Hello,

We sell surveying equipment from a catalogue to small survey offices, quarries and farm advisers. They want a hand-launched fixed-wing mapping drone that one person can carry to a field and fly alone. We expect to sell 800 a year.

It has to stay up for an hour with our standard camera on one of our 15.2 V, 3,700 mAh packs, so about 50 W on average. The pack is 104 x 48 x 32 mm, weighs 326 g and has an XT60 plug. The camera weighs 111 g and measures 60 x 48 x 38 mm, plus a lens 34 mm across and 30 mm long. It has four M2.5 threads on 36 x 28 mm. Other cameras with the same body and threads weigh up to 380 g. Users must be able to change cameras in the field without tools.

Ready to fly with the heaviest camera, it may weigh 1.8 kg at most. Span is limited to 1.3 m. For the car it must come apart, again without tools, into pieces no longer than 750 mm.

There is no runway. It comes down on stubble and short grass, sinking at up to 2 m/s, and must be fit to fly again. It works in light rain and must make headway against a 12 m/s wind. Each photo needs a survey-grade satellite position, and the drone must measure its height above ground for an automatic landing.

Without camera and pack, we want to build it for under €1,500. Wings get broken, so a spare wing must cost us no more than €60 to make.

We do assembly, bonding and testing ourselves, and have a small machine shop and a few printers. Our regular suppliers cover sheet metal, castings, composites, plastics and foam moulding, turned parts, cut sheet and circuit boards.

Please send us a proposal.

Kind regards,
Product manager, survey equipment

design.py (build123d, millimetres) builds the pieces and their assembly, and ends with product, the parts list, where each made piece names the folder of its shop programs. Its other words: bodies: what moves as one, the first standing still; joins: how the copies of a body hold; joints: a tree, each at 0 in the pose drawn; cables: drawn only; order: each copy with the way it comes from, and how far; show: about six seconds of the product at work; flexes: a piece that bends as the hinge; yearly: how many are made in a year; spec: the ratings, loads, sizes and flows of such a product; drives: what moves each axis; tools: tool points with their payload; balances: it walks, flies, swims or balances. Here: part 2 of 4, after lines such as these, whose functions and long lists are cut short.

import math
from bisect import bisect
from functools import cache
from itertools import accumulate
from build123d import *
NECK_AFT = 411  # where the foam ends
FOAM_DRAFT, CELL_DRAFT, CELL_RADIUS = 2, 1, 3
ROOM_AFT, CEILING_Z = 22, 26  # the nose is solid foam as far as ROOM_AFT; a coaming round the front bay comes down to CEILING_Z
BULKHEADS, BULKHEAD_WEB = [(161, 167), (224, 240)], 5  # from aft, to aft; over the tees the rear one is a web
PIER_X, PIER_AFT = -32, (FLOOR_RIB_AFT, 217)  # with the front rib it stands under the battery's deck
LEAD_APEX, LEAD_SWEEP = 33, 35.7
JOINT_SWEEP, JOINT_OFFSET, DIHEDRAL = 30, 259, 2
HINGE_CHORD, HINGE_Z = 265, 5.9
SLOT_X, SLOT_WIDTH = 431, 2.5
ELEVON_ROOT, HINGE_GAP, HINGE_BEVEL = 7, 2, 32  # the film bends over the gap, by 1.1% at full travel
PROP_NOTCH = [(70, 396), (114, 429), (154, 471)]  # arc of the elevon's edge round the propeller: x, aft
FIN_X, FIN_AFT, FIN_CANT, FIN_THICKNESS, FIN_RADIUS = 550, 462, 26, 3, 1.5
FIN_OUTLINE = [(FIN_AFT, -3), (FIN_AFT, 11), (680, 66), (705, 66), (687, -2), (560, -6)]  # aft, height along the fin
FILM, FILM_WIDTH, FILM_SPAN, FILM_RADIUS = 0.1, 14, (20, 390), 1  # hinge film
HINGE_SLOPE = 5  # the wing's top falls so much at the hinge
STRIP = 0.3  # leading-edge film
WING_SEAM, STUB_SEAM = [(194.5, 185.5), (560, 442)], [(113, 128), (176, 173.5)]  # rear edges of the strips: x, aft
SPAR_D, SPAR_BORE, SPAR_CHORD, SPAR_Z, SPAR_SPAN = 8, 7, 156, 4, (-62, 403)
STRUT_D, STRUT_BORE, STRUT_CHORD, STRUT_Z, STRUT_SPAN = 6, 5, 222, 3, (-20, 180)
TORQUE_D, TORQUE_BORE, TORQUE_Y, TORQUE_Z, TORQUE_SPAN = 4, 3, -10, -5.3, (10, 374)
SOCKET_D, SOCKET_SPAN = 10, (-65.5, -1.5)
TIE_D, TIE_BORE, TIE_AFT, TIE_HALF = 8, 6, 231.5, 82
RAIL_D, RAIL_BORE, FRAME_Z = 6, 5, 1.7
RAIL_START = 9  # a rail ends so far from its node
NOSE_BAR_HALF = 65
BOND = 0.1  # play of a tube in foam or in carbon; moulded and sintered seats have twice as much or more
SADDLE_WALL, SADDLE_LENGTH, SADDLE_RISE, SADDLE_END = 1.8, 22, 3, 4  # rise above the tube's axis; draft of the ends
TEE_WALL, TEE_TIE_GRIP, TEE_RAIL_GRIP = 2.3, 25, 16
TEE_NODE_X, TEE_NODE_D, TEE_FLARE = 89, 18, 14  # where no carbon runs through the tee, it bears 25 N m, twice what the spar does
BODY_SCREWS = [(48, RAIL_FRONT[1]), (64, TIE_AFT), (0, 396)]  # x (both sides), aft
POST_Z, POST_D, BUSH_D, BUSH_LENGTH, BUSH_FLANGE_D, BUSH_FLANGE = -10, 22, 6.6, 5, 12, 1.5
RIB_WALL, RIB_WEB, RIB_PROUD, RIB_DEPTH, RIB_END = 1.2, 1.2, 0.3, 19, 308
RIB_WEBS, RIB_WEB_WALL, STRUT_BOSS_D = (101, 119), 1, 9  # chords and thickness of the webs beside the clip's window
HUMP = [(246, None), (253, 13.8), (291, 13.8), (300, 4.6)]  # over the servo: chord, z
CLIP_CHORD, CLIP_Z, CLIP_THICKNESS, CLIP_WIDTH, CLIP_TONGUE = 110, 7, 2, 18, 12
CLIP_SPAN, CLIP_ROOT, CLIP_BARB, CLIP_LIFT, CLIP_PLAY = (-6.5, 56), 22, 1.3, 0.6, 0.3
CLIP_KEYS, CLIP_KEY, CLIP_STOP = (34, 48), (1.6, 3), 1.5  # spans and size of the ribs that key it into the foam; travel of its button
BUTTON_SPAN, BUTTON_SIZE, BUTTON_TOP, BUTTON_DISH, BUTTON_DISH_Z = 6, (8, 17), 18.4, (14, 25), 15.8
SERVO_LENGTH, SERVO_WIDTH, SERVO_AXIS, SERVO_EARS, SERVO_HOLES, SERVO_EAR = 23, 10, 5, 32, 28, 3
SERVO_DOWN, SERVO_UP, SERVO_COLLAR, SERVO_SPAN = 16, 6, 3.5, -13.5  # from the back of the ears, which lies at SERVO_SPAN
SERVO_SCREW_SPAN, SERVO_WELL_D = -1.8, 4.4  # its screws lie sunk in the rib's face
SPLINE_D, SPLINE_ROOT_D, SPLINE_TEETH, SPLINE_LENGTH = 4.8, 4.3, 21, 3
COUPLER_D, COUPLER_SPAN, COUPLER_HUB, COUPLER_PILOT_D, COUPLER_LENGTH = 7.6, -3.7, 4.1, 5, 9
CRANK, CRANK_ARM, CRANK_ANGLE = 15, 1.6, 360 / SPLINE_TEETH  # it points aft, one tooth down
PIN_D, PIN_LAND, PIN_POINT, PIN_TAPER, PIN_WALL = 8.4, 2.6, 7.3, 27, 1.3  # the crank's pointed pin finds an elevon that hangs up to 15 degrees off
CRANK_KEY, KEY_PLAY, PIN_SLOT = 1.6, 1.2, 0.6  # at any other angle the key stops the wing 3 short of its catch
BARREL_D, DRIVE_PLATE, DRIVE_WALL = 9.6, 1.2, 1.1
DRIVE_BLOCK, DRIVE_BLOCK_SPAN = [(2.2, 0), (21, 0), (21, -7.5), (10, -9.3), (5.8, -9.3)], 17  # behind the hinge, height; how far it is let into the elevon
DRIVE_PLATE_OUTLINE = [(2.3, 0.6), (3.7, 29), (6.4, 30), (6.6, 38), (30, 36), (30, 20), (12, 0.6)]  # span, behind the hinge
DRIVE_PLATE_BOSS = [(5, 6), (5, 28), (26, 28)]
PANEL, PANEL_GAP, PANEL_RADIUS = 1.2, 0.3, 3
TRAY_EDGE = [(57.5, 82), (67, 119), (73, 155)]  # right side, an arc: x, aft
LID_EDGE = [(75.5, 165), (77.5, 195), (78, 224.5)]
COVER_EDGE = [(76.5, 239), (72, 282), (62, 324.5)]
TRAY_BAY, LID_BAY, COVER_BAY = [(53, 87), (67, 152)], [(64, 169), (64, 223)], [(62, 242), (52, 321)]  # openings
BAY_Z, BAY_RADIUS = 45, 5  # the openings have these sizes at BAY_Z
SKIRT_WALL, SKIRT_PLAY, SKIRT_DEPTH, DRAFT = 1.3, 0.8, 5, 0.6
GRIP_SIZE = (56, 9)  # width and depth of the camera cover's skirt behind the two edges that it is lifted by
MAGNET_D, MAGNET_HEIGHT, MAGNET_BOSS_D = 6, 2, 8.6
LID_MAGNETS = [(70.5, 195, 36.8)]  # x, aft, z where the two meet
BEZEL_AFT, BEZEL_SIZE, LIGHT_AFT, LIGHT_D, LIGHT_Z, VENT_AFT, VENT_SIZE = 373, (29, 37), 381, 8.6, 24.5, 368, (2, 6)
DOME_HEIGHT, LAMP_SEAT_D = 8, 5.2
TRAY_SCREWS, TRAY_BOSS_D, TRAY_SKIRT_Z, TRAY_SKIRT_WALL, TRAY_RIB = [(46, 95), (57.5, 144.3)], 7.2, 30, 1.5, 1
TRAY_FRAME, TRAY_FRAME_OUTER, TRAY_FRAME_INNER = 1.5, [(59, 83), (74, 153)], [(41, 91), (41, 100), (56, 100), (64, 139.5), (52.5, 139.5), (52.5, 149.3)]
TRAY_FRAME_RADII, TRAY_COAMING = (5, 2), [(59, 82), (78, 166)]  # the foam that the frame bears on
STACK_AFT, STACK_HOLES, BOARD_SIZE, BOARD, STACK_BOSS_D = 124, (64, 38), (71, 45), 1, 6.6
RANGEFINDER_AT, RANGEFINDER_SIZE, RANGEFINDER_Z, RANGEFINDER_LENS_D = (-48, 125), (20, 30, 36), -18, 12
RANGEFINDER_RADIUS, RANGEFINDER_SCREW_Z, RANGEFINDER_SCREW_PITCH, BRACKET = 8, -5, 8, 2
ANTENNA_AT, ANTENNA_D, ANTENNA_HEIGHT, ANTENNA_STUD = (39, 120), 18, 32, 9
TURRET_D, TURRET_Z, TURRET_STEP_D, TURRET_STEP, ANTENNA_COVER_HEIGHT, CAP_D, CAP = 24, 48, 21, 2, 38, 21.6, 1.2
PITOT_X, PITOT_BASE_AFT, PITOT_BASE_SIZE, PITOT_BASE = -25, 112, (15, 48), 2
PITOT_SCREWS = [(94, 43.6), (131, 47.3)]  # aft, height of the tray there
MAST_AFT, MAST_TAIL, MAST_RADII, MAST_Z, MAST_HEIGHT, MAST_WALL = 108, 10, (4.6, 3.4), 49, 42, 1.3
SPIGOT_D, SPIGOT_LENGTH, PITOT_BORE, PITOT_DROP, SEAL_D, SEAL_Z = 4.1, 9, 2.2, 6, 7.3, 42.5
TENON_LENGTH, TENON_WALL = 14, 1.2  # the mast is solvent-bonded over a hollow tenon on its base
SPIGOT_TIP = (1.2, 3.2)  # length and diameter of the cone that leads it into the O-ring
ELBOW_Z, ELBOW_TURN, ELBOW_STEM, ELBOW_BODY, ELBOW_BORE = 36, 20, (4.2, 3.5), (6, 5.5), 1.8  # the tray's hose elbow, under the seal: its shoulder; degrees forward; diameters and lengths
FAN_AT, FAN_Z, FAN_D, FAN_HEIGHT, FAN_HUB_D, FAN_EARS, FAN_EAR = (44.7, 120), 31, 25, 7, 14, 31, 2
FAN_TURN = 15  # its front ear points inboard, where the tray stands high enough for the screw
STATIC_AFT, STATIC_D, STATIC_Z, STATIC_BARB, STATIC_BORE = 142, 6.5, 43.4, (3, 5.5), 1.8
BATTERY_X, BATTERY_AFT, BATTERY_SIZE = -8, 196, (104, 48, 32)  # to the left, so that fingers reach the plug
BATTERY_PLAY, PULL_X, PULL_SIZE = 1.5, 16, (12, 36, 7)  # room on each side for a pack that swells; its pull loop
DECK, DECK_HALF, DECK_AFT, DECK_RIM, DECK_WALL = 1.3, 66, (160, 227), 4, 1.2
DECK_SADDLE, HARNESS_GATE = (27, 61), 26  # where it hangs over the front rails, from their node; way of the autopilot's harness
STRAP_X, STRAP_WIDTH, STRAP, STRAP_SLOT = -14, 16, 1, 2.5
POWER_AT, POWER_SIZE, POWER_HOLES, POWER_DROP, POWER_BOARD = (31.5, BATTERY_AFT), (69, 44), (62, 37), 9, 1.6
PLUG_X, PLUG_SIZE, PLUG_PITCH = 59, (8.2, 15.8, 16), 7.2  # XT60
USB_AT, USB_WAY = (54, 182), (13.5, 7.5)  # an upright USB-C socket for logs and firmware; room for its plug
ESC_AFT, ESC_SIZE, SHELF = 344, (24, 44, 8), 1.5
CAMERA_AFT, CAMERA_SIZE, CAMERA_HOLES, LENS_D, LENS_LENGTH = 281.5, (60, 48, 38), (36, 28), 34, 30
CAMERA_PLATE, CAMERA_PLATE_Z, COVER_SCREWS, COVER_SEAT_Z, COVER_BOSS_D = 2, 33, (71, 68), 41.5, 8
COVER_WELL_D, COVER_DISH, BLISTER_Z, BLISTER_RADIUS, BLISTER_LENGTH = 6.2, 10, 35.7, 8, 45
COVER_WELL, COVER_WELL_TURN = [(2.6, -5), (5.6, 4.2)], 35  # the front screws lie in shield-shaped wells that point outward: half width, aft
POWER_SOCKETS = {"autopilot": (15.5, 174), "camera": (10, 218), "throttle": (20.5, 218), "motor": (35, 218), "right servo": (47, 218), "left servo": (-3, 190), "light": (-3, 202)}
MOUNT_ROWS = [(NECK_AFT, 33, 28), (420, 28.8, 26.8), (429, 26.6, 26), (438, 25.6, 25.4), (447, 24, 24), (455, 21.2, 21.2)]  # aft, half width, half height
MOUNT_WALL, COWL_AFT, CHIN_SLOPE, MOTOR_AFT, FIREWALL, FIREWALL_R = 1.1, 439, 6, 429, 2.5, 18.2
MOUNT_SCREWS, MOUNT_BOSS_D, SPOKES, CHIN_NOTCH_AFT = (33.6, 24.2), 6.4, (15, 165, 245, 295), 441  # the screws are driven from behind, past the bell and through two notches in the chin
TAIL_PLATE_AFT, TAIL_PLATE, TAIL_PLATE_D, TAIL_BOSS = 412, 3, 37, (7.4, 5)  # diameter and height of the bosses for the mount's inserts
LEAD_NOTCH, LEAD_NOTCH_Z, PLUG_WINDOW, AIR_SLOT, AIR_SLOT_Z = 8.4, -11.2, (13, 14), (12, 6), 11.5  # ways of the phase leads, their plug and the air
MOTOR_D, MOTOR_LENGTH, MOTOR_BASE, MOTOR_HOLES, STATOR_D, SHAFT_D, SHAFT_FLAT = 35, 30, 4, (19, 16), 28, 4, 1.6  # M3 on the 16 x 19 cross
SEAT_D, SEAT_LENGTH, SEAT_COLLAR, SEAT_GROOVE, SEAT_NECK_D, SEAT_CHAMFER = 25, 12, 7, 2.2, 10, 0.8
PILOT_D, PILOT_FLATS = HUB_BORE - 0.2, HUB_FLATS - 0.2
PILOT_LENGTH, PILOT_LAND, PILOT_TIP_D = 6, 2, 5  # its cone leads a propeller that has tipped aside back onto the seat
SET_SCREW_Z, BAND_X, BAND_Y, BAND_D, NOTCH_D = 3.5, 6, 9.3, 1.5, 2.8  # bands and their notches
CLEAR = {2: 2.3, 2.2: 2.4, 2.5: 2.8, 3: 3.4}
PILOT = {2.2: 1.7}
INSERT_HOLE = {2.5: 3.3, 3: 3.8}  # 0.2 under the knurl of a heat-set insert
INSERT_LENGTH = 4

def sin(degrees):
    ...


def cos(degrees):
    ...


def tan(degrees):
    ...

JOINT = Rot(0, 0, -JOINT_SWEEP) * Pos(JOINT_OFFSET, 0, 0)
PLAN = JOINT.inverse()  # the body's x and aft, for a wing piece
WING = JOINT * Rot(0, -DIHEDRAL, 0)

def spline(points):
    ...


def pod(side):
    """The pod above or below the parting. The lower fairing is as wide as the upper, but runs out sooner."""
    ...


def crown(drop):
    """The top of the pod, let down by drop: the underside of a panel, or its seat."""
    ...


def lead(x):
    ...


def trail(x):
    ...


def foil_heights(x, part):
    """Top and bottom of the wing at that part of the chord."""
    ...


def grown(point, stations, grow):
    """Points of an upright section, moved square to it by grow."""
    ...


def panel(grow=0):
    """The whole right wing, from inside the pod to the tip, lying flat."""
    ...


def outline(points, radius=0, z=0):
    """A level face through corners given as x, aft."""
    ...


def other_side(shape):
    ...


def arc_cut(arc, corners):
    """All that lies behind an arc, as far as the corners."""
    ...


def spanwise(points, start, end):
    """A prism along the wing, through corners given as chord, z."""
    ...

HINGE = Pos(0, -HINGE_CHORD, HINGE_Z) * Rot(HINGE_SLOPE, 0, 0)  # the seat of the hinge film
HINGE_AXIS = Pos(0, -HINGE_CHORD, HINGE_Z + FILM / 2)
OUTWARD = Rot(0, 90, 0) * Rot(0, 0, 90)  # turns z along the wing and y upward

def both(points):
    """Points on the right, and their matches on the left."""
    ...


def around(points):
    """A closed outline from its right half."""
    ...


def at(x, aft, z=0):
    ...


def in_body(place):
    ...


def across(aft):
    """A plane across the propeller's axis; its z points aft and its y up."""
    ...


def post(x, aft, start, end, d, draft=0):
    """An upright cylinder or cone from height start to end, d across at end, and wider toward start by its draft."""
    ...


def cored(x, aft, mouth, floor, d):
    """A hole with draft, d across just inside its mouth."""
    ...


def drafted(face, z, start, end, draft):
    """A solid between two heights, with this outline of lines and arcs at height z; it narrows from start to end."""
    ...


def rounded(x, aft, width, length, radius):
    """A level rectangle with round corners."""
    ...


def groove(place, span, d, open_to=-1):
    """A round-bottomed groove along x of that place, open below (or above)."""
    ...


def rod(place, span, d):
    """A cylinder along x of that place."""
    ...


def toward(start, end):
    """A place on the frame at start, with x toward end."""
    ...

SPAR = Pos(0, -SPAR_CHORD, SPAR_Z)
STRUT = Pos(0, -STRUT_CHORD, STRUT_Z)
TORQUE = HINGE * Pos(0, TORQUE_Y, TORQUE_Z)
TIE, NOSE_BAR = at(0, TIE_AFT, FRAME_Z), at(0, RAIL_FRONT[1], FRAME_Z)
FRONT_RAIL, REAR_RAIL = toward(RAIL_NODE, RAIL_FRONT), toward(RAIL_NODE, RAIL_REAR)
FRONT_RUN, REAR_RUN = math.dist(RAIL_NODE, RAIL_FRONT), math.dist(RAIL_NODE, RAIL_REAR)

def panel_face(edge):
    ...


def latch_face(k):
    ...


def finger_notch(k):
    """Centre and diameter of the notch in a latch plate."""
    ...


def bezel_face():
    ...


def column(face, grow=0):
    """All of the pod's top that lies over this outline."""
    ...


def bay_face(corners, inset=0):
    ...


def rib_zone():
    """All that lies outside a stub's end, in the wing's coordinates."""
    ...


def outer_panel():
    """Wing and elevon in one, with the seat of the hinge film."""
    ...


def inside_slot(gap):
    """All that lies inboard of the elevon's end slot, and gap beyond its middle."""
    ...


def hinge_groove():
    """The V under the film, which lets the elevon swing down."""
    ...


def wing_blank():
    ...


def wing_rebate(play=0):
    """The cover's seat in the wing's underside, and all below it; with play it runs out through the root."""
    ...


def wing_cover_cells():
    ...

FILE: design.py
@cache
def make_right_wing_cover():
    with BuildPart() as cover:
        add(wing_rebate())
        add(wing_blank(), mode=Mode.INTERSECT)
        add(wing_cover_cells(), mode=Mode.SUBTRACT)
        for start, top in ((CLIP_ROOT, CLIP_Z), (BUTTON_SPAN - BUTTON_SIZE[0] / 2, CLIP_Z - CLIP_STOP)):  # a plug fills the clip's pocket: it backs the tail, and stops the button
            add(drafted(rounded((start + CLIP_SPAN[1]) / 2, CLIP_CHORD, CLIP_SPAN[1] - start, CLIP_WIDTH + 2, 2), CLIP_Z, -1, top, FOAM_DRAFT))
    return cover.part


def make_left_wing_cover():
    with BuildPart() as cover:
        add(other_side(make_right_wing_cover()))
    return cover.part


@cache
def elevon_blank():
    with BuildPart() as blank:
        add(outer_panel())
        add(spanwise([(HINGE_CHORD + HINGE_GAP / 2, -20), (HINGE_CHORD + HINGE_GAP / 2, 20), (400, 20), (400, -20)], ELEVON_ROOT, 600) & inside_slot(-SLOT_WIDTH / 2), mode=Mode.INTERSECT)
        add(PLAN * arc_cut(PROP_NOTCH, [(154, 500), (40, 500), (40, 396)]), mode=Mode.SUBTRACT)
        rebate = outline(DRIVE_PLATE_OUTLINE).outer_wire().offset_2d(0.5)
        extrude(HINGE * Face(rebate), amount=5, dir=Plane(HINGE).z_dir, mode=Mode.SUBTRACT)
        add(spanwise([(HINGE_CHORD + behind, z) for behind, z in ((0, 10), (DRIVE_BLOCK[1][0] + 0.2, 10), (DRIVE_BLOCK[1][0] + 0.2, -10), (0, -10))], 0, DRIVE_BLOCK_SPAN + 2 * BOND), mode=Mode.SUBTRACT)
    return blank.part


def elevon_hollows():
    return hinge_groove().fuse(groove(Pos(TORQUE.position), (0, TORQUE_SPAN[1] + 1), TORQUE_D + BOND))


@cache
def make_right_elevon():
    with BuildPart() as elevon:
        add(elevon_blank())
        add(elevon_hollows(), mode=Mode.SUBTRACT)
    return elevon.part


def make_left_elevon():
    with BuildPart() as elevon:
        add(other_side(make_right_elevon()))
    return elevon.part


def make_fin():
    with BuildPart() as fin:
        with BuildSketch() as side:
            Polygon(*[(FIN_AFT - aft, height) for aft, height in FIN_OUTLINE], align=None)
            fillet(side.vertices(), FIN_RADIUS)
        extrude(amount=FIN_THICKNESS, dir=(0, 0, 1))
    return fin.part


def make_hinge_film():
    with BuildPart() as film:
        with BuildSketch():
            RectangleRounded(FILM_SPAN[1] - FILM_SPAN[0], FILM_WIDTH, FILM_RADIUS)
        extrude(amount=FILM)
    return film.part


def seam_place(seam):
    """A strip's own axes: x along its rear edges, z forward out of the leading edge."""
    start, end = (Vector(x, -aft) for x, aft in seam)
    return Plane(start, x_dir=end - start, z_dir=Vector(0, 0, 1).cross(end - start)).location


def leading_edge(seam, grow, ends=0):
    """The wing's nose in front of a seam, in the strip's axes."""
    with BuildPart() as nose:
        add(seam_place(seam).inverse() * panel(grow))
        with Locations((-ends, 0, -ends)):
            Box(math.dist(*seam) + 2 * ends, 60, 40, align=(Align.MIN, Align.CENTER, Align.MIN), mode=Mode.INTERSECT)
    return nose.part


@cache
def edge_strip(name):
    seam = WING_SEAM if name == "wing" else STUB_SEAM
    with BuildPart() as strip:
        add(leading_edge(seam, STRIP))
        add(leading_edge(seam, 0, 3), mode=Mode.SUBTRACT)
    return strip.part


def make_right_wing_strip():
    with BuildPart() as strip:
        add(edge_strip("wing"))
    return strip.part


def make_left_wing_strip():
    with BuildPart() as strip:
        add(other_side(edge_strip("wing")))
    return strip.part


def make_right_stub_strip():
    with BuildPart() as strip:
        add(edge_strip("stub"))
    return strip.part


def make_left_stub_strip():
    with BuildPart() as strip:
        add(other_side(edge_strip("stub")))
    return strip.part


# Wing joint and elevon drive

SERVO_MIDDLE = SERVO_LENGTH / 2 - SERVO_AXIS  # of the case, behind its output
SERVO_SCREWS = [HINGE_AXIS * Pos(0, -SERVO_MIDDLE + side * SERVO_HOLES / 2, 0) for side in (1, -1)]


def rib_profile(span, grow):
    """The rib's outline at that span: the wing's section, with a hump over the servo."""
    def heights(chord):
        spot = (JOINT * Pos(span, -chord)).position
        return foil_heights(spot.X, (-spot.Y - lead(spot.X)) / (trail(spot.X) - lead(spot.X)))

    joint = (JOINT * Pos(span, 0)).position
    nose = (lead(joint.X) + joint.Y) / (cos(JOINT_SWEEP) + tan(LEAD_SWEEP) * sin(JOINT_SWEEP))

    def point(u):
        chord = nose + u * u * ((HUMP[0][0] if u > 0 else RIB_END + grow) - nose)
        return Vector(span, -chord, heights(chord)[u < 0])

    curve = grown(point, [k / 12 for k in range(12, -13, -1)], grow)
    back = [(RIB_END + grow, heights(RIB_END)[0] + grow)] + [(chord + lean * grow, z + grow) for (chord, z), lean in zip(HUMP[:0:-1], (0.4, 0.4, -0.4))]
    face = Face(Wire([spline(curve), *Wire.make_polygon([curve[-1], *((span, -chord, z) for chord, z in back), curve[0]], close=False).edges()]))
    return face.fillet_2d(4 + grow, face.vertices().sort_by(Axis.Z)[-2:]).outer_wire()


def rib_loft(start, grow):
    flare = tan(DRAFT)
    return Solid.make_loft([rib_profile(span, grow - span * flare) for span in (start, -RIB_DEPTH + start)], ruled=True)


def boss(place, start, end, d, draft=DRAFT):
    """A drafted boss along x of that place, d across at its end."""
    return place * Rot(0, 90, 0) * post(0, 0, start, end, d, draft)


def rib_lead_ins():
    return [boss(place, 0.1, -0.6, d - 0.2, 40) for place, d in ((SPAR, SPAR_D + 0.4), (STRUT, STRUT_D + 2 * BOND))]


@cache
def rib_blank():
    with BuildPart() as blank:
        add(rib_loft(0, RIB_PROUD))
        add(rib_zone(), mode=Mode.INTERSECT)
        add(boss(STRUT, -RIB_WEB + 0.5, STRUT_SPAN[0] - 0.5, STRUT_BOSS_D))
        add([*rib_lead_ins(), *(boss(place, 1, SERVO_SCREW_SPAN, SERVO_WELL_D) for place in SERVO_SCREWS)], mode=Mode.SUBTRACT)
    return blank.part

@cache
def rib_hollow():
    """The room behind the rib's face, less its bosses and webs, and the windows through the face."""
    inside, collar = -RIB_WEB + 0.5, -8
    with BuildPart() as hollow:
        add(rib_loft(-RIB_WEB, RIB_PROUD - RIB_WALL))
        add([boss(SPAR, inside, collar, SOCKET_D + 2.8), boss(STRUT, inside, STRUT_SPAN[0] - 0.5, STRUT_BOSS_D)], mode=Mode.SUBTRACT)
        for end, d in ((SERVO_SCREW_SPAN - RIB_WEB, SERVO_WELL_D + 2 * RIB_WALL), (SERVO_SPAN + SERVO_EAR, SERVO_WELL_D)):
            add([boss(place, inside, end, d) for place in SERVO_SCREWS], mode=Mode.SUBTRACT)
        for chord in RIB_WEBS:  # across the rim; they lead the clip's pull into the foam's tongues
            add(Rot(0, 90, 0) * drafted(rounded(-5, chord, 44, RIB_WEB_WALL, 0.2), collar + 0.3, inside, collar + 0.3, DRAFT), mode=Mode.SUBTRACT)
        add([boss(SPAR, collar - 1, -RIB_WEB, SOCKET_D + 2 * BOND), rod(SPAR, (-2, 1), SPAR_D + 0.4)])
        add([boss(STRUT, STRUT_SPAN[0] - 2, 1, STRUT_D + 2 * BOND), rod(HINGE_AXIS, (-2, 1), COUPLER_D + 0.8)])
        add([boss(place, SERVO_SPAN, SERVO_SCREW_SPAN, CLEAR[2] - 0.1) for place in SERVO_SCREWS])
        top = CLIP_Z + CLIP_THICKNESS + 0.1
        add(spanwise([(CLIP_CHORD + i * (CLIP_TONGUE / 2 + 0.3), z) for i, z in ((-1, top), (1, top), (1, top - 4), (-1, top - 4))], -2, 1))
    return hollow.part


@cache
def make_right_rib():
    with BuildPart() as rib:
        add(rib_blank())
        add(rib_hollow(), mode=Mode.SUBTRACT)
    return rib.part


def make_left_rib():
    with BuildPart() as rib:
        add(other_side(make_right_rib()))
    return rib.part


def make_wing_clip():
    """A sprung tongue that hooks behind the rib's face; its button frees it. Its keyed tail is shut in between wing and cover."""
    tip, end = CLIP_SPAN
    catch, top = -RIB_WEB - CLIP_PLAY, CLIP_THICKNESS
    with BuildPart() as clip:
        with BuildSketch(Plane.XZ):
            Polygon((0.5, 0), (CLIP_SPAN[1], 0), (end, top + CLIP_LIFT), (CLIP_ROOT + 1.5, top + CLIP_LIFT), (CLIP_ROOT, top), (0.5, top), align=None)
        extrude(amount=CLIP_WIDTH / 2, both=True)
        with BuildSketch(Plane.XZ):
            Polygon((tip, 0), (1, 0), (1, top), (catch, top), (catch, top + CLIP_BARB), (catch - 0.8, top + CLIP_BARB), (tip, top - 0.8), align=None)
        extrude(amount=CLIP_TONGUE / 2, both=True)
        add(drafted(rounded(BUTTON_SPAN, 0, *BUTTON_SIZE, 3.6), top, top, BUTTON_TOP - CLIP_Z, 1))
        fillet(clip.edges().group_by(Axis.Z)[-1], 1)
        add([drafted(rounded(span, 0, CLIP_KEY[0], CLIP_WIDTH - 2, 0.4), top, top, top + CLIP_LIFT + CLIP_KEY[1], DRAFT) for span in CLIP_KEYS])
        add(drafted(rounded(BUTTON_SPAN, 0, BUTTON_SIZE[0] - 3.2, BUTTON_SIZE[1] - 3.2, 2), top, -1, BUTTON_TOP - CLIP_Z - 1.6, 1), mode=Mode.SUBTRACT)
    return clip.part


def serration(play=0):
    """The servo's 21-tooth output spline."""
    radii = (SPLINE_D / 2 + play, SPLINE_ROOT_D / 2 + play)
    return Face(Wire.make_polygon([(radii[k % 2] * cos(90 + 180 * k / SPLINE_TEETH), radii[k % 2] * sin(90 + 180 * k / SPLINE_TEETH), 0) for k in range(2 * SPLINE_TEETH)]))


def pin_core():
    """The hollow in the back of the crank's pin."""
    bore, bend = PIN_D - 2 * PIN_WALL, COUPLER_HUB + CRANK_ARM + PIN_LAND - PIN_WALL / 3
    return post(-CRANK, 0, COUPLER_HUB - 1, bend, bore, DRAFT).fuse(post(-CRANK, 0, bend, bend + PIN_POINT / 2, bore - PIN_POINT * tan(PIN_TAPER), PIN_TAPER))


def make_coupler():
    """A crank on the servo's spline: its pilot centres the elevon's root, and its pin lifts the elevon into line and turns it."""
    face = COUPLER_HUB + CRANK_ARM
    land = face + PIN_LAND
    with BuildPart() as coupler:
        add(post(0, 0, COUPLER_HUB, 0, COUPLER_D - 0.1, DRAFT))
        with BuildSketch(Plane.XY.offset(COUPLER_HUB)):
            with Locations((-CRANK / 2, 0)):
                SlotCenterToCenter(CRANK, PIN_D + 0.2)
        extrude(amount=CRANK_ARM)
        add(post(0, 0, face, COUPLER_LENGTH, COUPLER_PILOT_D - 0.06, DRAFT))
        chamfer(coupler.edges(Select.LAST).group_by(Axis.Z)[-1], 0.4)
        add([post(-CRANK, 0, face, land, PIN_D, DRAFT), post(-CRANK, 0, land, land + PIN_POINT, PIN_D - 2 * PIN_POINT * tan(PIN_TAPER), PIN_TAPER)])
        add(drafted(rounded(-CRANK / 2, 0, CRANK - 2 * PIN_WALL, CRANK_KEY, 0.3), face, face, COUPLER_LENGTH, DRAFT))
        extrude(serration(0.02), amount=SPLINE_LENGTH - 0.3, dir=(0, 0, 1), mode=Mode.SUBTRACT)
        add([post(0, 0, 0, 2 * COUPLER_LENGTH, CLEAR[2]), pin_core()], mode=Mode.SUBTRACT)
    return coupler.part


@cache
def make_right_drive_plate():
    """Bonded on the elevon's root; its keyhole slides over the coupler's pilot, key and pin. Its axes are those of the hinge film."""
    start, web = DRIVE_PLATE_OUTLINE[0][0], ELEVON_ROOT - 1.6
    crank = Plane(Pos(start, 0, FILM / 2) * Rot(-HINGE_SLOPE, 0, 0) * OUTWARD * Rot(0, 0, CRANK_ANGLE))
    keyway = CRANK_KEY + KEY_PLAY
    with BuildPart() as plate:
        extrude(outline(DRIVE_PLATE_OUTLINE, 0.4), amount=DRIVE_PLATE, dir=(0, 0, 1))
        extrude(outline(DRIVE_PLATE_BOSS, 2.5, DRIVE_PLATE), amount=0.8, dir=(0, 0, 1))
        add([spanwise([(2, 0.5), (28, 0.5), (28, -6), (10, -9), (4, -9)], web, ELEVON_ROOT), spanwise(DRIVE_BLOCK, ELEVON_ROOT, DRIVE_BLOCK_SPAN)])
        with BuildSketch(crank):
            Circle(BARREL_D / 2)
            Rectangle(CRANK, keyway + 2 * DRIVE_WALL, align=(Align.MAX, Align.CENTER))
            with Locations((-CRANK, 0)):
                SlotCenterToCenter(PIN_SLOT, PIN_D + 0.2 + 2 * DRIVE_WALL)
        extrude(amount=ELEVON_ROOT - start)
        add(rod(Pos(0, TORQUE_Y, TORQUE_Z), (TORQUE_SPAN[0], DRIVE_BLOCK_SPAN + 1), TORQUE_D + 2 * BOND), mode=Mode.SUBTRACT)
        for play, depth, taper in ((0.2, ELEVON_ROOT - start, 0), (1, 0.6, 40)):  # the pilot's bore, and its lead-in
            with BuildSketch(crank):
                Circle((COUPLER_PILOT_D + play) / 2)
            extrude(amount=depth, taper=taper, mode=Mode.SUBTRACT)
        for play, deep, depth, taper in ((0.2, 0, PIN_LAND, 0), (0.2, PIN_LAND, PIN_POINT, PIN_TAPER), (0.8, 0, 0.7, PIN_TAPER)):  # the pin's seat, its cone, and its lead-in
            with BuildSketch(crank.offset(deep)):
                with Locations((-CRANK, 0)):
                    SlotCenterToCenter(PIN_SLOT, PIN_D + play)
            extrude(amount=depth, taper=taper, mode=Mode.SUBTRACT)
        with BuildSketch(crank):
            Rectangle(CRANK, keyway, align=(Align.MAX, Align.CENTER))
        extrude(amount=COUPLER_SPAN + COUPLER_LENGTH + 0.4 - start, mode=Mode.SUBTRACT)
    return plate.part


def make_left_drive_plate():
    with BuildPart() as plate:
        add(other_side(make_right_drive_plate()))
    return plate.part


# Frame joints

def saddle(place, span, d):
    """The outside of a U-shaped seat for a tube along x of that place; it is widest and longest at the tube's axis."""
    r, lean = d / 2 + SADDLE_WALL, SADDLE_RISE * tan(FOAM_DRAFT)
    with BuildPart() as arm:
        with BuildSketch(Plane.YZ.offset(span[0])):
            with BuildLine():
                Polyline((r, 0), (r - lean, SADDLE_RISE), (lean - r, SADDLE_RISE), (-r, 0))
                ThreePointArc((-r, 0), (0, -r), (r, 0))
            make_face()
        extrude(amount=span[1] - span[0])
        back = 10 * tan(SADDLE_END)
        with BuildSketch(Plane.XZ):
            Polygon((span[0] + back, -10), (span[1] - back, -10), (span[1] - 0.01, 0), (span[1] - back, 10), (span[0] + back, 10), (span[0] + 0.01, 0), align=None)
        extrude(amount=10, both=True, mode=Mode.INTERSECT)
    return place * arm.part


def tube_seat(place, span, d):
    return groove(place, span, d + 2 * BOND, 1)


def screw_boss(x, aft, top=FRAME_Z - 2):
    return post(x, aft, top, POST_Z, 7.6, DRAFT)


def insert_hole(x, aft, depth=INSERT_LENGTH + 2.2):
    return cored(x, aft, POST_Z, POST_Z + depth, INSERT_HOLE[3])


def flare(place, start, end, d, grow=0):
    """A cone along x of that place, from the tee's node down to a sleeve of diameter d."""
    return place * Solid.make_cone(TEE_NODE_D / 2 + grow, d / 2 + grow, abs(end - start), Plane((start, 0, 0), z_dir=(end - start, 0, 0)))


def tee_node():
    """The swelling where socket and cross tie meet."""
    start = SOCKET_SPAN[0]
    with BuildPart() as node:
        with Locations(TIE * Pos(TEE_NODE_X, 0, 0)):
            Sphere(TEE_NODE_D / 2 + 0.3)
        add([flare(WING * SPAR, start, start + TEE_FLARE + 1, SOCKET_D + 2 * TEE_WALL - 0.2), flare(TIE, TIE_HALF, TIE_HALF - TEE_FLARE - 1, TIE_D + 2 * TEE_WALL - 0.2), rod(TIE, (TIE_HALF, TEE_NODE_X), TEE_NODE_D)])
    return node.part


@cache
def make_right_tee():
    """Four closed sleeves carry the wing's bending from its socket into the cross tie and the rails."""
    start, rail_end = SOCKET_SPAN[0], RAIL_START + TEE_RAIL_GRIP
    sleeves = [  # place, the tube's diameter, the sleeve's span, the bore's span
        (WING * SPAR, SOCKET_D, (start - 4, start + SADDLE_LENGTH), (start - 0.3, start + SADDLE_LENGTH + 1)),
        (TIE, TIE_D, (TIE_HALF - TEE_TIE_GRIP, TIE_HALF + 7), (TIE_HALF - TEE_TIE_GRIP - 1, TIE_HALF + 0.3)),
        *((rail, RAIL_D, (0, rail_end), (RAIL_START - 0.3, rail_end + 1)) for rail in (FRONT_RAIL, REAR_RAIL))]
    with BuildPart() as tee:
        add([rod(place, span, d + 2 * TEE_WALL) for place, d, span, _ in sleeves])
        add([screw_boss(*BODY_SCREWS[1]), tee_node()])
        add([*(rod(place, bore, d + 2.5 * BOND) for place, d, _, bore in sleeves), insert_hole(*BODY_SCREWS[1])], mode=Mode.SUBTRACT)
    return tee.part


def make_left_tee():
    with BuildPart() as tee:
        add(other_side(make_right_tee()))
    return tee.part


def corner_seats():
    return [tube_seat(NOSE_BAR, (NOSE_BAR_HALF - SADDLE_LENGTH - 4, NOSE_BAR_HALF + 7), RAIL_D), tube_seat(FRONT_RAIL, (FRONT_RUN - SADDLE_LENGTH - 2, FRONT_RUN), RAIL_D)]


@cache
def make_right_corner():
    with BuildPart() as corner:
        add([saddle(NOSE_BAR, (NOSE_BAR_HALF - SADDLE_LENGTH - 2, NOSE_BAR_HALF + 3), RAIL_D), saddle(FRONT_RAIL, (FRONT_RUN - SADDLE_LENGTH, FRONT_RUN - 1), RAIL_D)])
        add(screw_boss(*BODY_SCREWS[0]))
        add([*corner_seats(), insert_hole(*BODY_SCREWS[0], INSERT_LENGTH + 3)], mode=Mode.SUBTRACT)
    return corner.part


def make_left_corner():
    with BuildPart() as corner:
        add(other_side(make_right_corner()))
    return corner.part


def tail_seats():
    right = tube_seat(REAR_RAIL, (REAR_RUN - SADDLE_LENGTH - 2, REAR_RUN + 15), RAIL_D).split(across(TAIL_PLATE_AFT - TAIL_PLATE - 0.2), Keep.BOTTOM)
    return [right, other_side(right)]


def mount_screws():
    """Places round the propeller's axis, with x pointing outward and z aft."""
    angle = math.degrees(math.atan2(*MOUNT_SCREWS[::-1]))
    return [across(0).location * Rot(0, 0, turn) * Pos(math.hypot(*MOUNT_SCREWS) / 2, 0, 0) for turn in (angle, 180 - angle, 180 + angle, -angle)]


def tail_holes():
    """Through the tail plate: for the inserts of the mount's screws, the motor's plug and the cooling air."""
    front = TAIL_PLATE_AFT - TAIL_PLATE
    with BuildPart() as holes:
        with BuildSketch(across(front)):
            with Locations((0, AIR_SLOT_Z)):
                SlotOverall(*AIR_SLOT)
            with Locations((0, -1.5 - PLUG_WINDOW[1] / 2)):
                RectangleRounded(*PLUG_WINDOW, 2)
        extrude(amount=TAIL_PLATE + 1)
        add([place * cored(0, 0, TAIL_PLATE_AFT + TAIL_BOSS[1], front, INSERT_HOLE[3]) for place in mount_screws()])
    return holes.part


def make_tail_joint():
    """Joins the rear rails, carries the motor mount on four inserts, and has a shelf under which the motor controller hangs."""
    front, lean = TAIL_PLATE_AFT - TAIL_PLATE, 25 * tan(DRAFT)
    half, high = (size / 2 + TAIL_BOSS[0] / 2 + 0.2 for size in MOUNT_SCREWS)
    arm = saddle(REAR_RAIL, (REAR_RUN - SADDLE_LENGTH, REAR_RUN + 15), RAIL_D).split(across(front + 1), Keep.BOTTOM)
    shelf = [(ESC_SIZE[0] / 2, ESC_AFT - ESC_SIZE[1] / 2), (ESC_SIZE[0] / 2, 378), (23, 383), (14, front + 1)]
    with BuildPart() as joint:
        with BuildSketch(across(front - 1)) as plate:
            Polygon(*around([(half, -high), (half + high * tan(1), FRAME_Z), (half, high)]), align=None)
            fillet([corner for corner in plate.vertices() if abs(corner.Y) > high - 1], TAIL_BOSS[0] / 2)
            Circle(TAIL_PLATE_D / 2)
        extrude(amount=TAIL_PLATE + 1)
        add(spanwise([(front + lean, FRAME_Z - 25), (front, FRAME_Z), (front + lean, FRAME_Z + 25), (front - 2, FRAME_Z + 25), (front - 2, FRAME_Z - 25)], -25, 25), mode=Mode.SUBTRACT)
        add([place * post(0, 0, TAIL_PLATE_AFT, TAIL_PLATE_AFT + TAIL_BOSS[1], TAIL_BOSS[0], DRAFT) for place in mount_screws()])
        add([arm, other_side(arm), screw_boss(*BODY_SCREWS[2], FRAME_Z)])
        extrude(outline(around(shelf), 1, FRAME_Z), amount=SHELF, dir=(0, 0, 1))
        add([*tail_seats(), insert_hole(*BODY_SCREWS[2], FRAME_Z - POST_Z), tail_holes()], mode=Mode.SUBTRACT)
        add([post(0, ESC_AFT + offset, FRAME_Z + SHELF, FRAME_Z, 14) for offset in (-12, 12)], mode=Mode.SUBTRACT)  # air to the controller
    return joint.part


def make_screw_bush():
    with BuildPart() as bush:
        Cylinder(BUSH_FLANGE_D / 2, BUSH_FLANGE, align=(Align.CENTER, Align.CENTER, Align.MIN))
        add(post(0, 0, BUSH_FLANGE, BUSH_FLANGE + BUSH_LENGTH, BUSH_D - 0.1, DRAFT))
        Cylinder(CLEAR[3] / 2, 20, mode=Mode.SUBTRACT)
    return bush.part


# Motor mount and propeller seat

def cowl(wall):
    rows = [(aft, half - wall, high - wall) for aft, half, high in MOUNT_ROWS]
    if wall:
        rows = [(NECK_AFT - 1, rows[0][1] + 0.3, rows[0][2] + 0.1), *rows[1:-1], (rows[-1][0] + 1, rows[-1][1] - 0.4, rows[-1][2] - 0.4)]
    return Solid.make_loft([Wire([Edge.make_ellipse(half, high - 0.01, across(aft))]) for aft, half, high in rows])


def motor_well(start):
    """The cone that holds the firewall and the motor behind it."""
    radius = lambda aft: FIREWALL_R + (aft - MOTOR_AFT) * tan(1)
    return Solid.make_cone(radius(start), radius(460), 460 - start, across(start))


def screw_way(place, start, outward=0):
    """The way of a mount screw and its key, from aft start on, open toward the motor; the firewall's lug has the same outline."""
    reach = 2 * MOUNT_BOSS_D
    return place * drafted(rounded((MOUNT_BOSS_D - reach + outward) / 2, 0, reach + outward, MOUNT_BOSS_D, MOUNT_BOSS_D / 2 - 0.1), MOTOR_AFT, 460, start, DRAFT)


@cache
def mount_blank():
    with BuildPart() as blank:
        add(cowl(0))
        with BuildSketch(Plane.YZ):  # the top ends early, and leaves a chin under the motor
            Polygon((-COWL_AFT, 40), (-COWL_AFT, 1), (-470, 1 - (470 - COWL_AFT) * tan(CHIN_SLOPE)), (-470, 40), align=None)
        extrude(amount=40, both=True, mode=Mode.SUBTRACT)
        add([motor_well(MOTOR_AFT), *(screw_way(place, MOTOR_AFT) for place in mount_screws())], mode=Mode.SUBTRACT)
        add([screw_way(place, CHIN_NOTCH_AFT, 10) for place in mount_screws()[2:]], mode=Mode.SUBTRACT)
    return blank.part


@cache
def mount_hollow():
    """The air passage round the firewall, and the holes through it."""
    front, foot = MOTOR_AFT - FIREWALL, TAIL_PLATE_AFT + TAIL_BOSS[1]
    with BuildPart() as hollow:
        add(cowl(MOUNT_WALL))
        add(motor_well(front), mode=Mode.SUBTRACT)
        add([across(0).location * Rot(0, 0, angle) * drafted(rounded(26, 0, 20, 1.3, 0.3), front, 461, front, DRAFT) for angle in SPOKES], mode=Mode.SUBTRACT)
        for place in mount_screws():
            add([screw_way(place, front), place * post(0, 0, front + 1, foot, MOUNT_BOSS_D - 0.4, DRAFT)], mode=Mode.SUBTRACT)
            add(place * post(0, 0, foot - 0.5, MOTOR_AFT + 0.5, CLEAR[3] - 0.1, DRAFT))
        with BuildSketch(across(front - 1)):
            with Locations(*motor_holes()):
                Circle(CLEAR[3] / 2)
            add(lead_notch())
            Circle(4)
        extrude(amount=FIREWALL + 1)
    return hollow.part


def lead_notch():
    """The phase leads leave the motor here; it is open at the rim, so that their plug needn't pass through."""
    return rounded(0, 4.5 - LEAD_NOTCH_Z, LEAD_NOTCH, 9, 1.2)


def motor_holes():
    return [(MOTOR_HOLES[0] / 2, 0), (-MOTOR_HOLES[0] / 2, 0), (0, MOTOR_HOLES[1] / 2), (0, -MOTOR_HOLES[1] / 2)]


def make_motor_mount():
    with BuildPart() as mount:
        add(mount_blank())
        add(mount_hollow(), mode=Mode.SUBTRACT)
    return mount.part


def make_propeller_seat():
    """The pilot's flats turn the propeller. Two rubber bands pass round its hub, and through the notches into the groove."""
    r, c, back = SEAT_D / 2, SEAT_CHAMFER, SEAT_COLLAR + SEAT_GROOVE
    top = SEAT_LENGTH + PILOT_LENGTH
    with BuildPart() as seat:
        with BuildSketch(Plane.XZ):
            Polygon((SHAFT_D / 2, 0), (r - c, 0), (r, c), (r, SEAT_COLLAR), (SEAT_NECK_D / 2, SEAT_COLLAR), (SEAT_NECK_D / 2, back), (r, back), (r, SEAT_LENGTH - c), (r - c, SEAT_LENGTH),
                    (PILOT_D / 2, SEAT_LENGTH), (PILOT_D / 2, SEAT_LENGTH + PILOT_LAND), (PILOT_TIP_D / 2, top), (SHAFT_D / 2, top), align=None)
        revolve(axis=Axis.Z)
        with Locations(Pos(0, 0, SET_SCREW_Z) * Rot(90, 0, 0)):
            Cylinder(1.5, SEAT_D + 1, mode=Mode.SUBTRACT)  # M3 from both sides
        with BuildSketch(Plane.XY.offset(back - 1)):
            with GridLocations(2 * BAND_X, 2 * (BAND_Y - BAND_D / 2 + 4), 2, 2):
                SlotOverall(8, NOTCH_D, rotation=90)
        extrude(amount=SEAT_LENGTH, mode=Mode.SUBTRACT)
        with BuildSketch(Plane.XY.offset(SEAT_LENGTH)):
            with GridLocations(0, PILOT_FLATS + 2, 1, 2):
                Rectangle(PILOT_D, 2)
        extrude(amount=PILOT_LENGTH, mode=Mode.SUBTRACT)
    return seat.part


# Panels on top of the pod

def skin_plate(face, thickness=PANEL):
    with BuildPart() as plate:
        add(column(face))
        add(pod(1), mode=Mode.INTERSECT)
        add(crown(thickness), mode=Mode.SUBTRACT)
    return plate.part


def hung(features, holes=()):
    """Bosses, ribs and skirts, cut off inside the panel that they hang from."""
    with BuildPart() as below:
        add(features)
        for hole in holes:
            add(hole, mode=Mode.SUBTRACT)
        add(crown(PANEL / 2), mode=Mode.INTERSECT)
    return below.part


def skirt(bay, bottom, thickness=SKIRT_WALL):
    with BuildPart() as wall:
        add(drafted(bay_face(bay, SKIRT_PLAY), BAY_Z, 55, bottom, DRAFT))
        add(drafted(bay_face(bay, SKIRT_PLAY + thickness), BAY_Z, bottom - 1, 56, DRAFT), mode=Mode.SUBTRACT)
    return wall.part


def web(start, end, bottom):
    """A rib between two places, given as x, aft."""
    return Pos(0, 0, -FRAME_Z) * toward(start, end) * drafted(rounded(math.dist(start, end) / 2, 0, math.dist(start, end), TRAY_RIB, 0.2), bottom, 55, bottom, DRAFT)


def stack_holes():
    return both([(STACK_HOLES[0] / 2, STACK_AFT + side * STACK_HOLES[1] / 2) for side in (-1, 1)])


def fan_screws():
    return [(FAN_AT[0] + reach * sin(FAN_TURN), FAN_AT[1] + reach * cos(FAN_TURN)) for reach in (-FAN_EARS / 2, FAN_EARS / 2)]


def tray_wells():
    """Holes that open upward: for the pitot's inserts and seal, and the static vent."""
    return [*(cored(PITOT_X, aft, z + 1, z - INSERT_LENGTH - 2, INSERT_HOLE[2.5]) for aft, z in PITOT_SCREWS), cored(PITOT_X, PITOT_BASE_AFT, 48, SEAL_Z, SEAL_D + 0.1), post(PITOT_X, STATIC_AFT, STATIC_Z, 55, STATIC_D + 2 * BOND)]


def turret_room():
    return post(*ANTENNA_AT, 38, TURRET_Z + TURRET_STEP - PANEL, TURRET_STEP_D - 3, 1)


def make_autopilot_tray():
    (front_x, front_aft), (rear_x, rear_aft) = TRAY_SCREWS
    ribs = [((front_x + 2.5, front_aft), (front_x + 7.2, front_aft)), ((rear_x + 2.5, rear_aft), (rear_x + 6.4, rear_aft)), ((rear_x - 2.5, rear_aft), (STACK_HOLES[0] / 2 + 2.3, stack_holes()[2][1])),
            ((front_x - 2, front_aft + 1.5), (STACK_HOLES[0] / 2 + 2, stack_holes()[0][1] - 1.4))]
    below = [skirt(TRAY_BAY, TRAY_SKIRT_Z, TRAY_SKIRT_WALL), post(PITOT_X, STATIC_AFT, 55, STATIC_Z - PANEL, STATIC_D + 2.4, DRAFT)]
    below += [post(PITOT_X, PITOT_BASE_AFT, 55, SEAL_Z - 1.5, SEAL_D + 3, DRAFT), post(PITOT_X, PITOT_BASE_AFT, SEAL_Z, ELBOW_Z, ELBOW_STEM[0] + 3, DRAFT)]  # the O-ring's well, and the elbow's boss under it
    below += [post(x, aft, 55, CEILING_Z, TRAY_BOSS_D, DRAFT) for x, aft in both(TRAY_SCREWS)] + [post(x, aft, 55, CEILING_Z, STACK_BOSS_D, DRAFT) for x, aft in stack_holes()]
    below += [post(PITOT_X, aft, 55, z - INSERT_LENGTH - 3.4, STACK_BOSS_D, DRAFT) for aft, z in PITOT_SCREWS]
    below += [post(x, aft, 55, FAN_Z + FAN_HEIGHT, 4.6, DRAFT) for x, aft in fan_screws()]
    below += [web((side * a[0], a[1]), (side * b[0], b[1]), TRAY_SKIRT_Z + 2) for a, b in ribs for side in (1, -1)]
    holes = [cored(x, aft, CEILING_Z, 50, INSERT_HOLE[3]) for x, aft in both(TRAY_SCREWS)] + [cored(x, aft, CEILING_Z, 50, INSERT_HOLE[2.5]) for x, aft in stack_holes()]
    holes += [cored(x, aft, FAN_Z + FAN_HEIGHT, 50, PILOT[2.2]) for x, aft in fan_screws()]
    top = TURRET_Z + TURRET_STEP
    with BuildPart() as turret:  # the antenna stands on it
        add([post(*ANTENNA_AT, 35, TURRET_Z, TURRET_D, DRAFT), post(*ANTENNA_AT, TURRET_Z, top, TURRET_STEP_D - 0.2)])
        add(crown(PANEL / 2), mode=Mode.SUBTRACT)
    with BuildPart() as tray:
        add([skin_plate(panel_face(TRAY_EDGE)), hung(below, holes), turret.part])
        add([turret_room(), *tray_wells(), column(latch_face(0), PANEL_GAP)], mode=Mode.SUBTRACT)
        add([post(*ANTENNA_AT, 45, 55, 6.3), post(PITOT_X, PITOT_BASE_AFT, 55, 30, ELBOW_STEM[0] + 2 * BOND), post(PITOT_X, STATIC_AFT, 55, 40, STATIC_BARB[0] + 0.4)], mode=Mode.SUBTRACT)
    return tray.part


def lid_skirt(bay, depth=SKIRT_DEPTH):
    with BuildPart() as rim:
        add(skirt(bay, 28))
        add(crown(depth), mode=Mode.SUBTRACT)
    return rim.part


def cover_skirt():
    """It is deeper in the middle of its front and rear, where a finger lifts the cover."""
    width, depth = GRIP_SIZE
    with BuildPart() as rim:
        add(lid_skirt(COVER_BAY, depth))
        add(crown(SKIRT_DEPTH) - drafted(rounded(0, CAMERA_AFT, width, 120, 6), BAY_Z, 55, 25, 10), mode=Mode.SUBTRACT)
    return rim.part


def make_battery_lid():
    with BuildPart() as lid:
        add([skin_plate(panel_face(LID_EDGE)), hung([lid_skirt(LID_BAY), *(post(x, aft, 55, z, MAGNET_BOSS_D - 0.2, DRAFT) for x, aft, z in both(LID_MAGNETS))])])
        add([post(x, aft, z, z + MAGNET_HEIGHT, MAGNET_D + 2 * BOND) for x, aft, z in both(LID_MAGNETS)], mode=Mode.SUBTRACT)
    return lid.part


def cover_screws():
    return both([(COVER_SCREWS[0] / 2, CAMERA_AFT + side * COVER_SCREWS[1] / 2) for side in (-1, 1)])


def blister(x, aft):
    """The teardrop that fairs a rear camera screw."""
    with BuildPart() as drop:
        with BuildSketch(Plane.XY.offset(BLISTER_Z)):
            with Locations((x, -aft)):
                Ellipse(BLISTER_RADIUS, BLISTER_LENGTH)
                with Locations((0, -BLISTER_LENGTH)):
                    Rectangle(40, 2 * BLISTER_LENGTH, mode=Mode.SUBTRACT)
                Circle(BLISTER_RADIUS)
                Rectangle(40, 200, align=(Align.MAX, Align.CENTER), mode=Mode.SUBTRACT)
        revolve(axis=Axis((x, 0, BLISTER_Z), (0, 1, 0)))
        add(crown(PANEL / 2), mode=Mode.SUBTRACT)
    return drop.part


def well_face(x, aft, grow=0):
    """The floor of a front screw's well."""
    floor = Face(outline(around(COVER_WELL), 2.4).outer_wire().offset_2d(grow)) if grow else outline(around(COVER_WELL), 2.4)
    return at(x, aft) * Rot(0, 0, -math.copysign(COVER_WELL_TURN, x)) * floor

def cover_wells():
    """Shield-shaped at the front screws, round in the rear ones' fairings."""
    front, rear = cover_screws()[:2], cover_screws()[2:]
    return [*(drafted(well_face(*spot), COVER_SEAT_Z, 50, COVER_SEAT_Z, COVER_DISH) for spot in front), *(post(*spot, 50, COVER_SEAT_Z, COVER_WELL_D, 2) for spot in rear)]


def make_camera_cover():
    bosses = [post(x, aft, 55, CAMERA_PLATE_Z, COVER_BOSS_D - 0.4, DRAFT) for x, aft in cover_screws()]
    bosses += [drafted(well_face(*spot, PANEL), COVER_SEAT_Z, 50, COVER_SEAT_Z - PANEL, COVER_DISH) for spot in cover_screws()[:2]]
    with BuildPart() as cover:
        add([skin_plate(panel_face(COVER_EDGE)), hung([cover_skirt(), *bosses]), *(blister(*spot) for spot in cover_screws()[2:])])
        add(cover_wells(), mode=Mode.SUBTRACT)
        add([post(x, aft, CAMERA_PLATE_Z, COVER_SEAT_Z + 0.5, CLEAR[3], DRAFT) for x, aft in cover_screws()], mode=Mode.SUBTRACT)
    return cover.part


def latch_plate(k):
    x, aft, d = finger_notch(k)
    with BuildPart() as plate:
        add(skin_plate(latch_face(k)))
        add(post(x, aft, 55, 20, d), mode=Mode.SUBTRACT)
    return plate.part


def make_front_finger_plate():
    with BuildPart() as plate:
        add(latch_plate(0))
    return plate.part


def make_middle_finger_plate():
    with BuildPart() as plate:
        add(latch_plate(1))
    return plate.part


def make_rear_finger_plate():
    with BuildPart() as plate:
        add(latch_plate(2))
    return plate.part


def make_light_bezel():
    with BuildPart() as bezel:
        add(skin_plate(bezel_face()))
        add(post(0, LIGHT_AFT, 55, 20, LIGHT_D + 2 * BOND), mode=Mode.SUBTRACT)
        add(column(rounded(0, VENT_AFT, *VENT_SIZE, 0.9)), mode=Mode.SUBTRACT)
    return bezel.part


def make_light_dome():
    with BuildPart() as dome:
        with BuildSketch(Plane.XZ):
            for r, mode in ((LIGHT_D / 2, Mode.ADD), (LAMP_SEAT_D / 2, Mode.SUBTRACT)):
                tip = r - DOME_HEIGHT * tan(DRAFT)
                Polygon((0, 0), (r, 0), (tip, DOME_HEIGHT), (0, DOME_HEIGHT), align=None, mode=mode)
                with Locations((0, DOME_HEIGHT)):
                    Circle(tip, mode=mode)
            split(bisect_by=Plane.YZ)
        revolve(axis=Axis.Z)
    return dome.part


def pitot_wells():
    return [post(PITOT_X, aft, 55, z + PITOT_BASE - 0.5, 5.4) for aft, z in PITOT_SCREWS]


def pitot_bore():
    return post(PITOT_X, PITOT_BASE_AFT, MAST_Z - SPIGOT_LENGTH - 1, MAST_Z, PITOT_BORE - 0.3, DRAFT)


def tenon():
    """It fills the foot of the mast, and keeps its mouth forward; the air passes through its hollow."""
    with BuildPart() as plug:
        add(drafted(teardrop_face(MAST_WALL + BOND), 0, -1, TENON_LENGTH, DRAFT))
        chamfer(plug.edges().group_by(Axis.Z)[-1], 0.4)
        add(drafted(teardrop_face(MAST_WALL + BOND + TENON_WALL), TENON_LENGTH, TENON_LENGTH + 1, 0, DRAFT), mode=Mode.SUBTRACT)
    return at(PITOT_X, PITOT_BASE_AFT, MAST_Z) * plug.part


def make_pitot_base():
    """A pad, a collar and a tenon take the mast. The spigot below plugs into the tray's O-ring, the only joint that opens when the pitot is changed."""
    tip = MAST_Z - SPIGOT_LENGTH
    with BuildPart() as base:
        add(column(rounded(PITOT_X, PITOT_BASE_AFT, *PITOT_BASE_SIZE, 3)))
        add(crown(-PITOT_BASE), mode=Mode.INTERSECT)
        add(drafted(rounded(PITOT_X, MAST_AFT + MAST_TAIL / 2 - 0.6, 2 * MAST_RADII[0] + 1.5, MAST_TAIL + sum(MAST_RADII) + 1.5, 5), MAST_Z, 42, MAST_Z, 3))
        add(pod(1), mode=Mode.SUBTRACT)
        add([tenon(), post(PITOT_X, PITOT_BASE_AFT, MAST_Z - 1, tip + SPIGOT_TIP[0], SPIGOT_D - 0.1, DRAFT)])
        with Locations(at(PITOT_X, PITOT_BASE_AFT, tip)):
            Cone(SPIGOT_TIP[1] / 2, (SPIGOT_D - 0.1) / 2, SPIGOT_TIP[0], align=(Align.CENTER, Align.CENTER, Align.MIN))
        add([*pitot_wells(), pitot_bore()], mode=Mode.SUBTRACT)
        add([post(PITOT_X, aft, 55, 35, CLEAR[2.5]) for aft, _ in PITOT_SCREWS], mode=Mode.SUBTRACT)
    return base.part


def teardrop_face(inset):
    """The mast's outline at its foot, drawn in by inset; the origin is over the spigot."""
    nose, lean = PITOT_BASE_AFT - MAST_AFT, (MAST_RADII[0] - MAST_RADII[1]) / MAST_TAIL
    ends = [(MAST_RADII[1] - inset, nose - MAST_TAIL), (MAST_RADII[0] - inset, nose)]
    rear, front = ((r * math.sqrt(1 - lean ** 2), y - r * lean) for r, y in ends)
    with BuildSketch() as section:
        with BuildLine():
            Line(rear, front)
            ThreePointArc(front, (0, nose + ends[1][0]), (-front[0], front[1]))
            Line((-front[0], front[1]), (-rear[0], rear[1]))
            ThreePointArc((-rear[0], rear[1]), (0, ends[0][1] - ends[0][0]), rear)
        make_face()
    return section.face()


def teardrop(inset, height):
    """The mast, or the room in it."""
    body = drafted(teardrop_face(inset), 0, 0, height, DRAFT)
    return body.fillet(2.6 - inset, body.edges().group_by(Axis.Z)[-1])


def pitot_mouth():
    return rod(Pos(0, 0, MAST_HEIGHT - PITOT_DROP) * Rot(0, 0, 90), (PITOT_BASE_AFT - MAST_AFT, 40), PITOT_BORE)


def make_pitot_mast():
    with BuildPart() as mast:
        add(teardrop(0, MAST_HEIGHT))
        add([teardrop(MAST_WALL, MAST_HEIGHT - MAST_WALL), pitot_mouth()], mode=Mode.SUBTRACT)
    return mast.part


def make_antenna_cover():
    with BuildPart() as cover:
        add(post(0, 0, 0, ANTENNA_COVER_HEIGHT, TURRET_D - 0.8, DRAFT))
        add(post(0, 0, 0, ANTENNA_COVER_HEIGHT, TURRET_STEP_D - 0.8, DRAFT), mode=Mode.SUBTRACT)
    return cover.part


def make_antenna_cap():
    spigot = TURRET_STEP_D - 1
    with BuildPart() as cap:
        Cylinder(CAP_D / 2, CAP, align=(Align.CENTER, Align.CENTER, Align.MIN))
        chamfer(cap.edges().group_by(Axis.Z)[-1], 0.3)
        add(post(0, 0, 0, -2.5, spigot))
        add(post(0, 0, 0, -2.5, spigot - 2), mode=Mode.SUBTRACT)
    return cap.part


# Inside the bays

def make_tray_frame():
    """Lies under the foam round the front bay, and takes the tray's screws."""
    with BuildPart() as frame:
        with BuildSketch():
            add(outline(around(TRAY_FRAME_OUTER), TRAY_FRAME_RADII[0]))
            add(outline(around(TRAY_FRAME_INNER), TRAY_FRAME_RADII[1]), mode=Mode.SUBTRACT)
            with Locations(*[at(*spot) for spot in both(TRAY_SCREWS)]):
                Circle(CLEAR[3] / 2, mode=Mode.SUBTRACT)
        extrude(amount=TRAY_FRAME)
    return frame.part


def make_rangefinder_bracket():
    """Its origin is under the stack's left screws."""
    wall = RANGEFINDER_AT[0] + RANGEFINDER_SIZE[0] / 2 + STACK_HOLES[0] / 2
    with BuildPart() as bracket:
        with BuildSketch():
            SlotCenterToCenter(STACK_HOLES[1], 7, rotation=90)
            with GridLocations(0, STACK_HOLES[1], 1, 2):
                Circle(CLEAR[2.5] / 2, mode=Mode.SUBTRACT)
        extrude(amount=-BRACKET)
        with Locations((wall, STACK_AFT - RANGEFINDER_AT[1], 0)):
            Box(-wall, 16, BRACKET, align=(Align.MIN, Align.CENTER, Align.MAX))
            Box(BRACKET, 16, RADIO_Z - RANGEFINDER_SCREW_Z + 4, align=(Align.MIN, Align.CENTER, Align.MAX))
        for side in (1, -1):
            add(rod(Pos(0, STACK_AFT - RANGEFINDER_AT[1] + side * RANGEFINDER_SCREW_PITCH / 2, RANGEFINDER_SCREW_Z - RADIO_Z), (wall - 1, 0), CLEAR[2]), mode=Mode.SUBTRACT)
    return bracket.part


def power_holes():
    return [(POWER_AT[0] + i * POWER_HOLES[0] / 2, POWER_AT[1] + j * POWER_HOLES[1] / 2) for i in (-1, 1) for j in (-1, 1)]


def deck_saddle():
    """An upturned trough that hangs the deck over a front rail."""
    with BuildPart() as trough:
        add(groove(FRONT_RAIL, (DECK_SADDLE[0] - 1, DECK_SADDLE[1] + 1), RAIL_D + 2 * (BOND + DECK)))
        add(FRONT_RAIL * Pos(0, 0, -FRAME_Z) * drafted(rounded(sum(DECK_SADDLE) / 2, 0, DECK_SADDLE[1] - DECK_SADDLE[0], 20, 1), 0, -DECK, 10, 1), mode=Mode.INTERSECT)
    return trough.part


def deck_seats():
    right = groove(FRONT_RAIL, (DECK_SADDLE[0] - 3, DECK_SADDLE[1] + 3), RAIL_D + 2 * BOND)
    return [right, other_side(right)]


def make_battery_deck():
    """It hangs on the front rails and stands on the belly's ribs. The pack lies between two fences; the power board hangs under it, roofed, with a kerb round each socket."""
    length, width = (size + 2 * BATTERY_PLAY for size in BATTERY_SIZE[:2])
    front, rear = DECK_AFT
    (rear_x, rear_aft, _), (front_x, front_aft, _) = (in_body(FRONT_RAIL * Pos(span, 0, 0)) for span in (DECK_SADDLE[0] + 1, DECK_SADDLE[1] - 1))
    corners = [(DECK_HALF, front), (DECK_HALF, front_aft), (front_x, front_aft), (rear_x, rear_aft), (DECK_HALF, rear_aft), (DECK_HALF, rear - 6), (DECK_HALF - 14, rear)]
    ways = [(PLUG_X, BATTERY_AFT, PLUG_SIZE[0] + 1, PLUG_SIZE[1] + 1.5, 1), (*USB_AT, *USB_WAY, 3)]
    with BuildPart() as deck:
        with BuildSketch():
            add(outline(around(corners), 1))
            add(rounded(POWER_SOCKETS["autopilot"][0], front, HARNESS_GATE, 2 * (BULKHEADS[0][1] + 1 - front), 3), mode=Mode.SUBTRACT)
            add([rounded(STRAP_X, BATTERY_AFT + side * (BATTERY_SIZE[1] + STRAP_SLOT) / 2, STRAP_WIDTH + 3, STRAP_SLOT, 1) for side in (1, -1)], mode=Mode.SUBTRACT)
            add(rounded(PIER_X - 15, BATTERY_AFT, 18, 34, 4), mode=Mode.SUBTRACT)
        extrude(amount=DECK, dir=(0, 0, -1))
        add([deck_saddle(), other_side(deck_saddle())])
        with BuildPart() as fence:
            add(drafted(rounded(BATTERY_X, BATTERY_AFT, length + 2 * DECK_WALL, width + 2 * DECK_WALL, 3), 0, 0, DECK_RIM, 1))
            add(drafted(rounded(BATTERY_X, BATTERY_AFT, length, width, 3 - DECK_WALL), 0, DECK_RIM, 0, 1), mode=Mode.SUBTRACT)
            add(drafted(rounded(BATTERY_X, BATTERY_AFT, 70, 80, 1), 0, DECK_RIM, 0, 3), mode=Mode.SUBTRACT)
        add([drafted(rounded(x, aft, wide + 2 * DECK_WALL, long + 2 * DECK_WALL, radius + DECK_WALL), 0, 0, DECK_RIM, 1) for x, aft, wide, long, radius in ways])
        add([*(drafted(rounded(*way), -DECK, DECK_RIM + 1, -DECK, 1) for way in ways), *deck_seats()], mode=Mode.SUBTRACT)
        add([post(x, aft, -DECK, POWER_TOP, 4.8, DRAFT) for x, aft in power_holes()])
        add([post(x, aft, POWER_TOP, -DECK - 2.5, PILOT[2.2]) for x, aft in power_holes()], mode=Mode.SUBTRACT)
    return deck.part
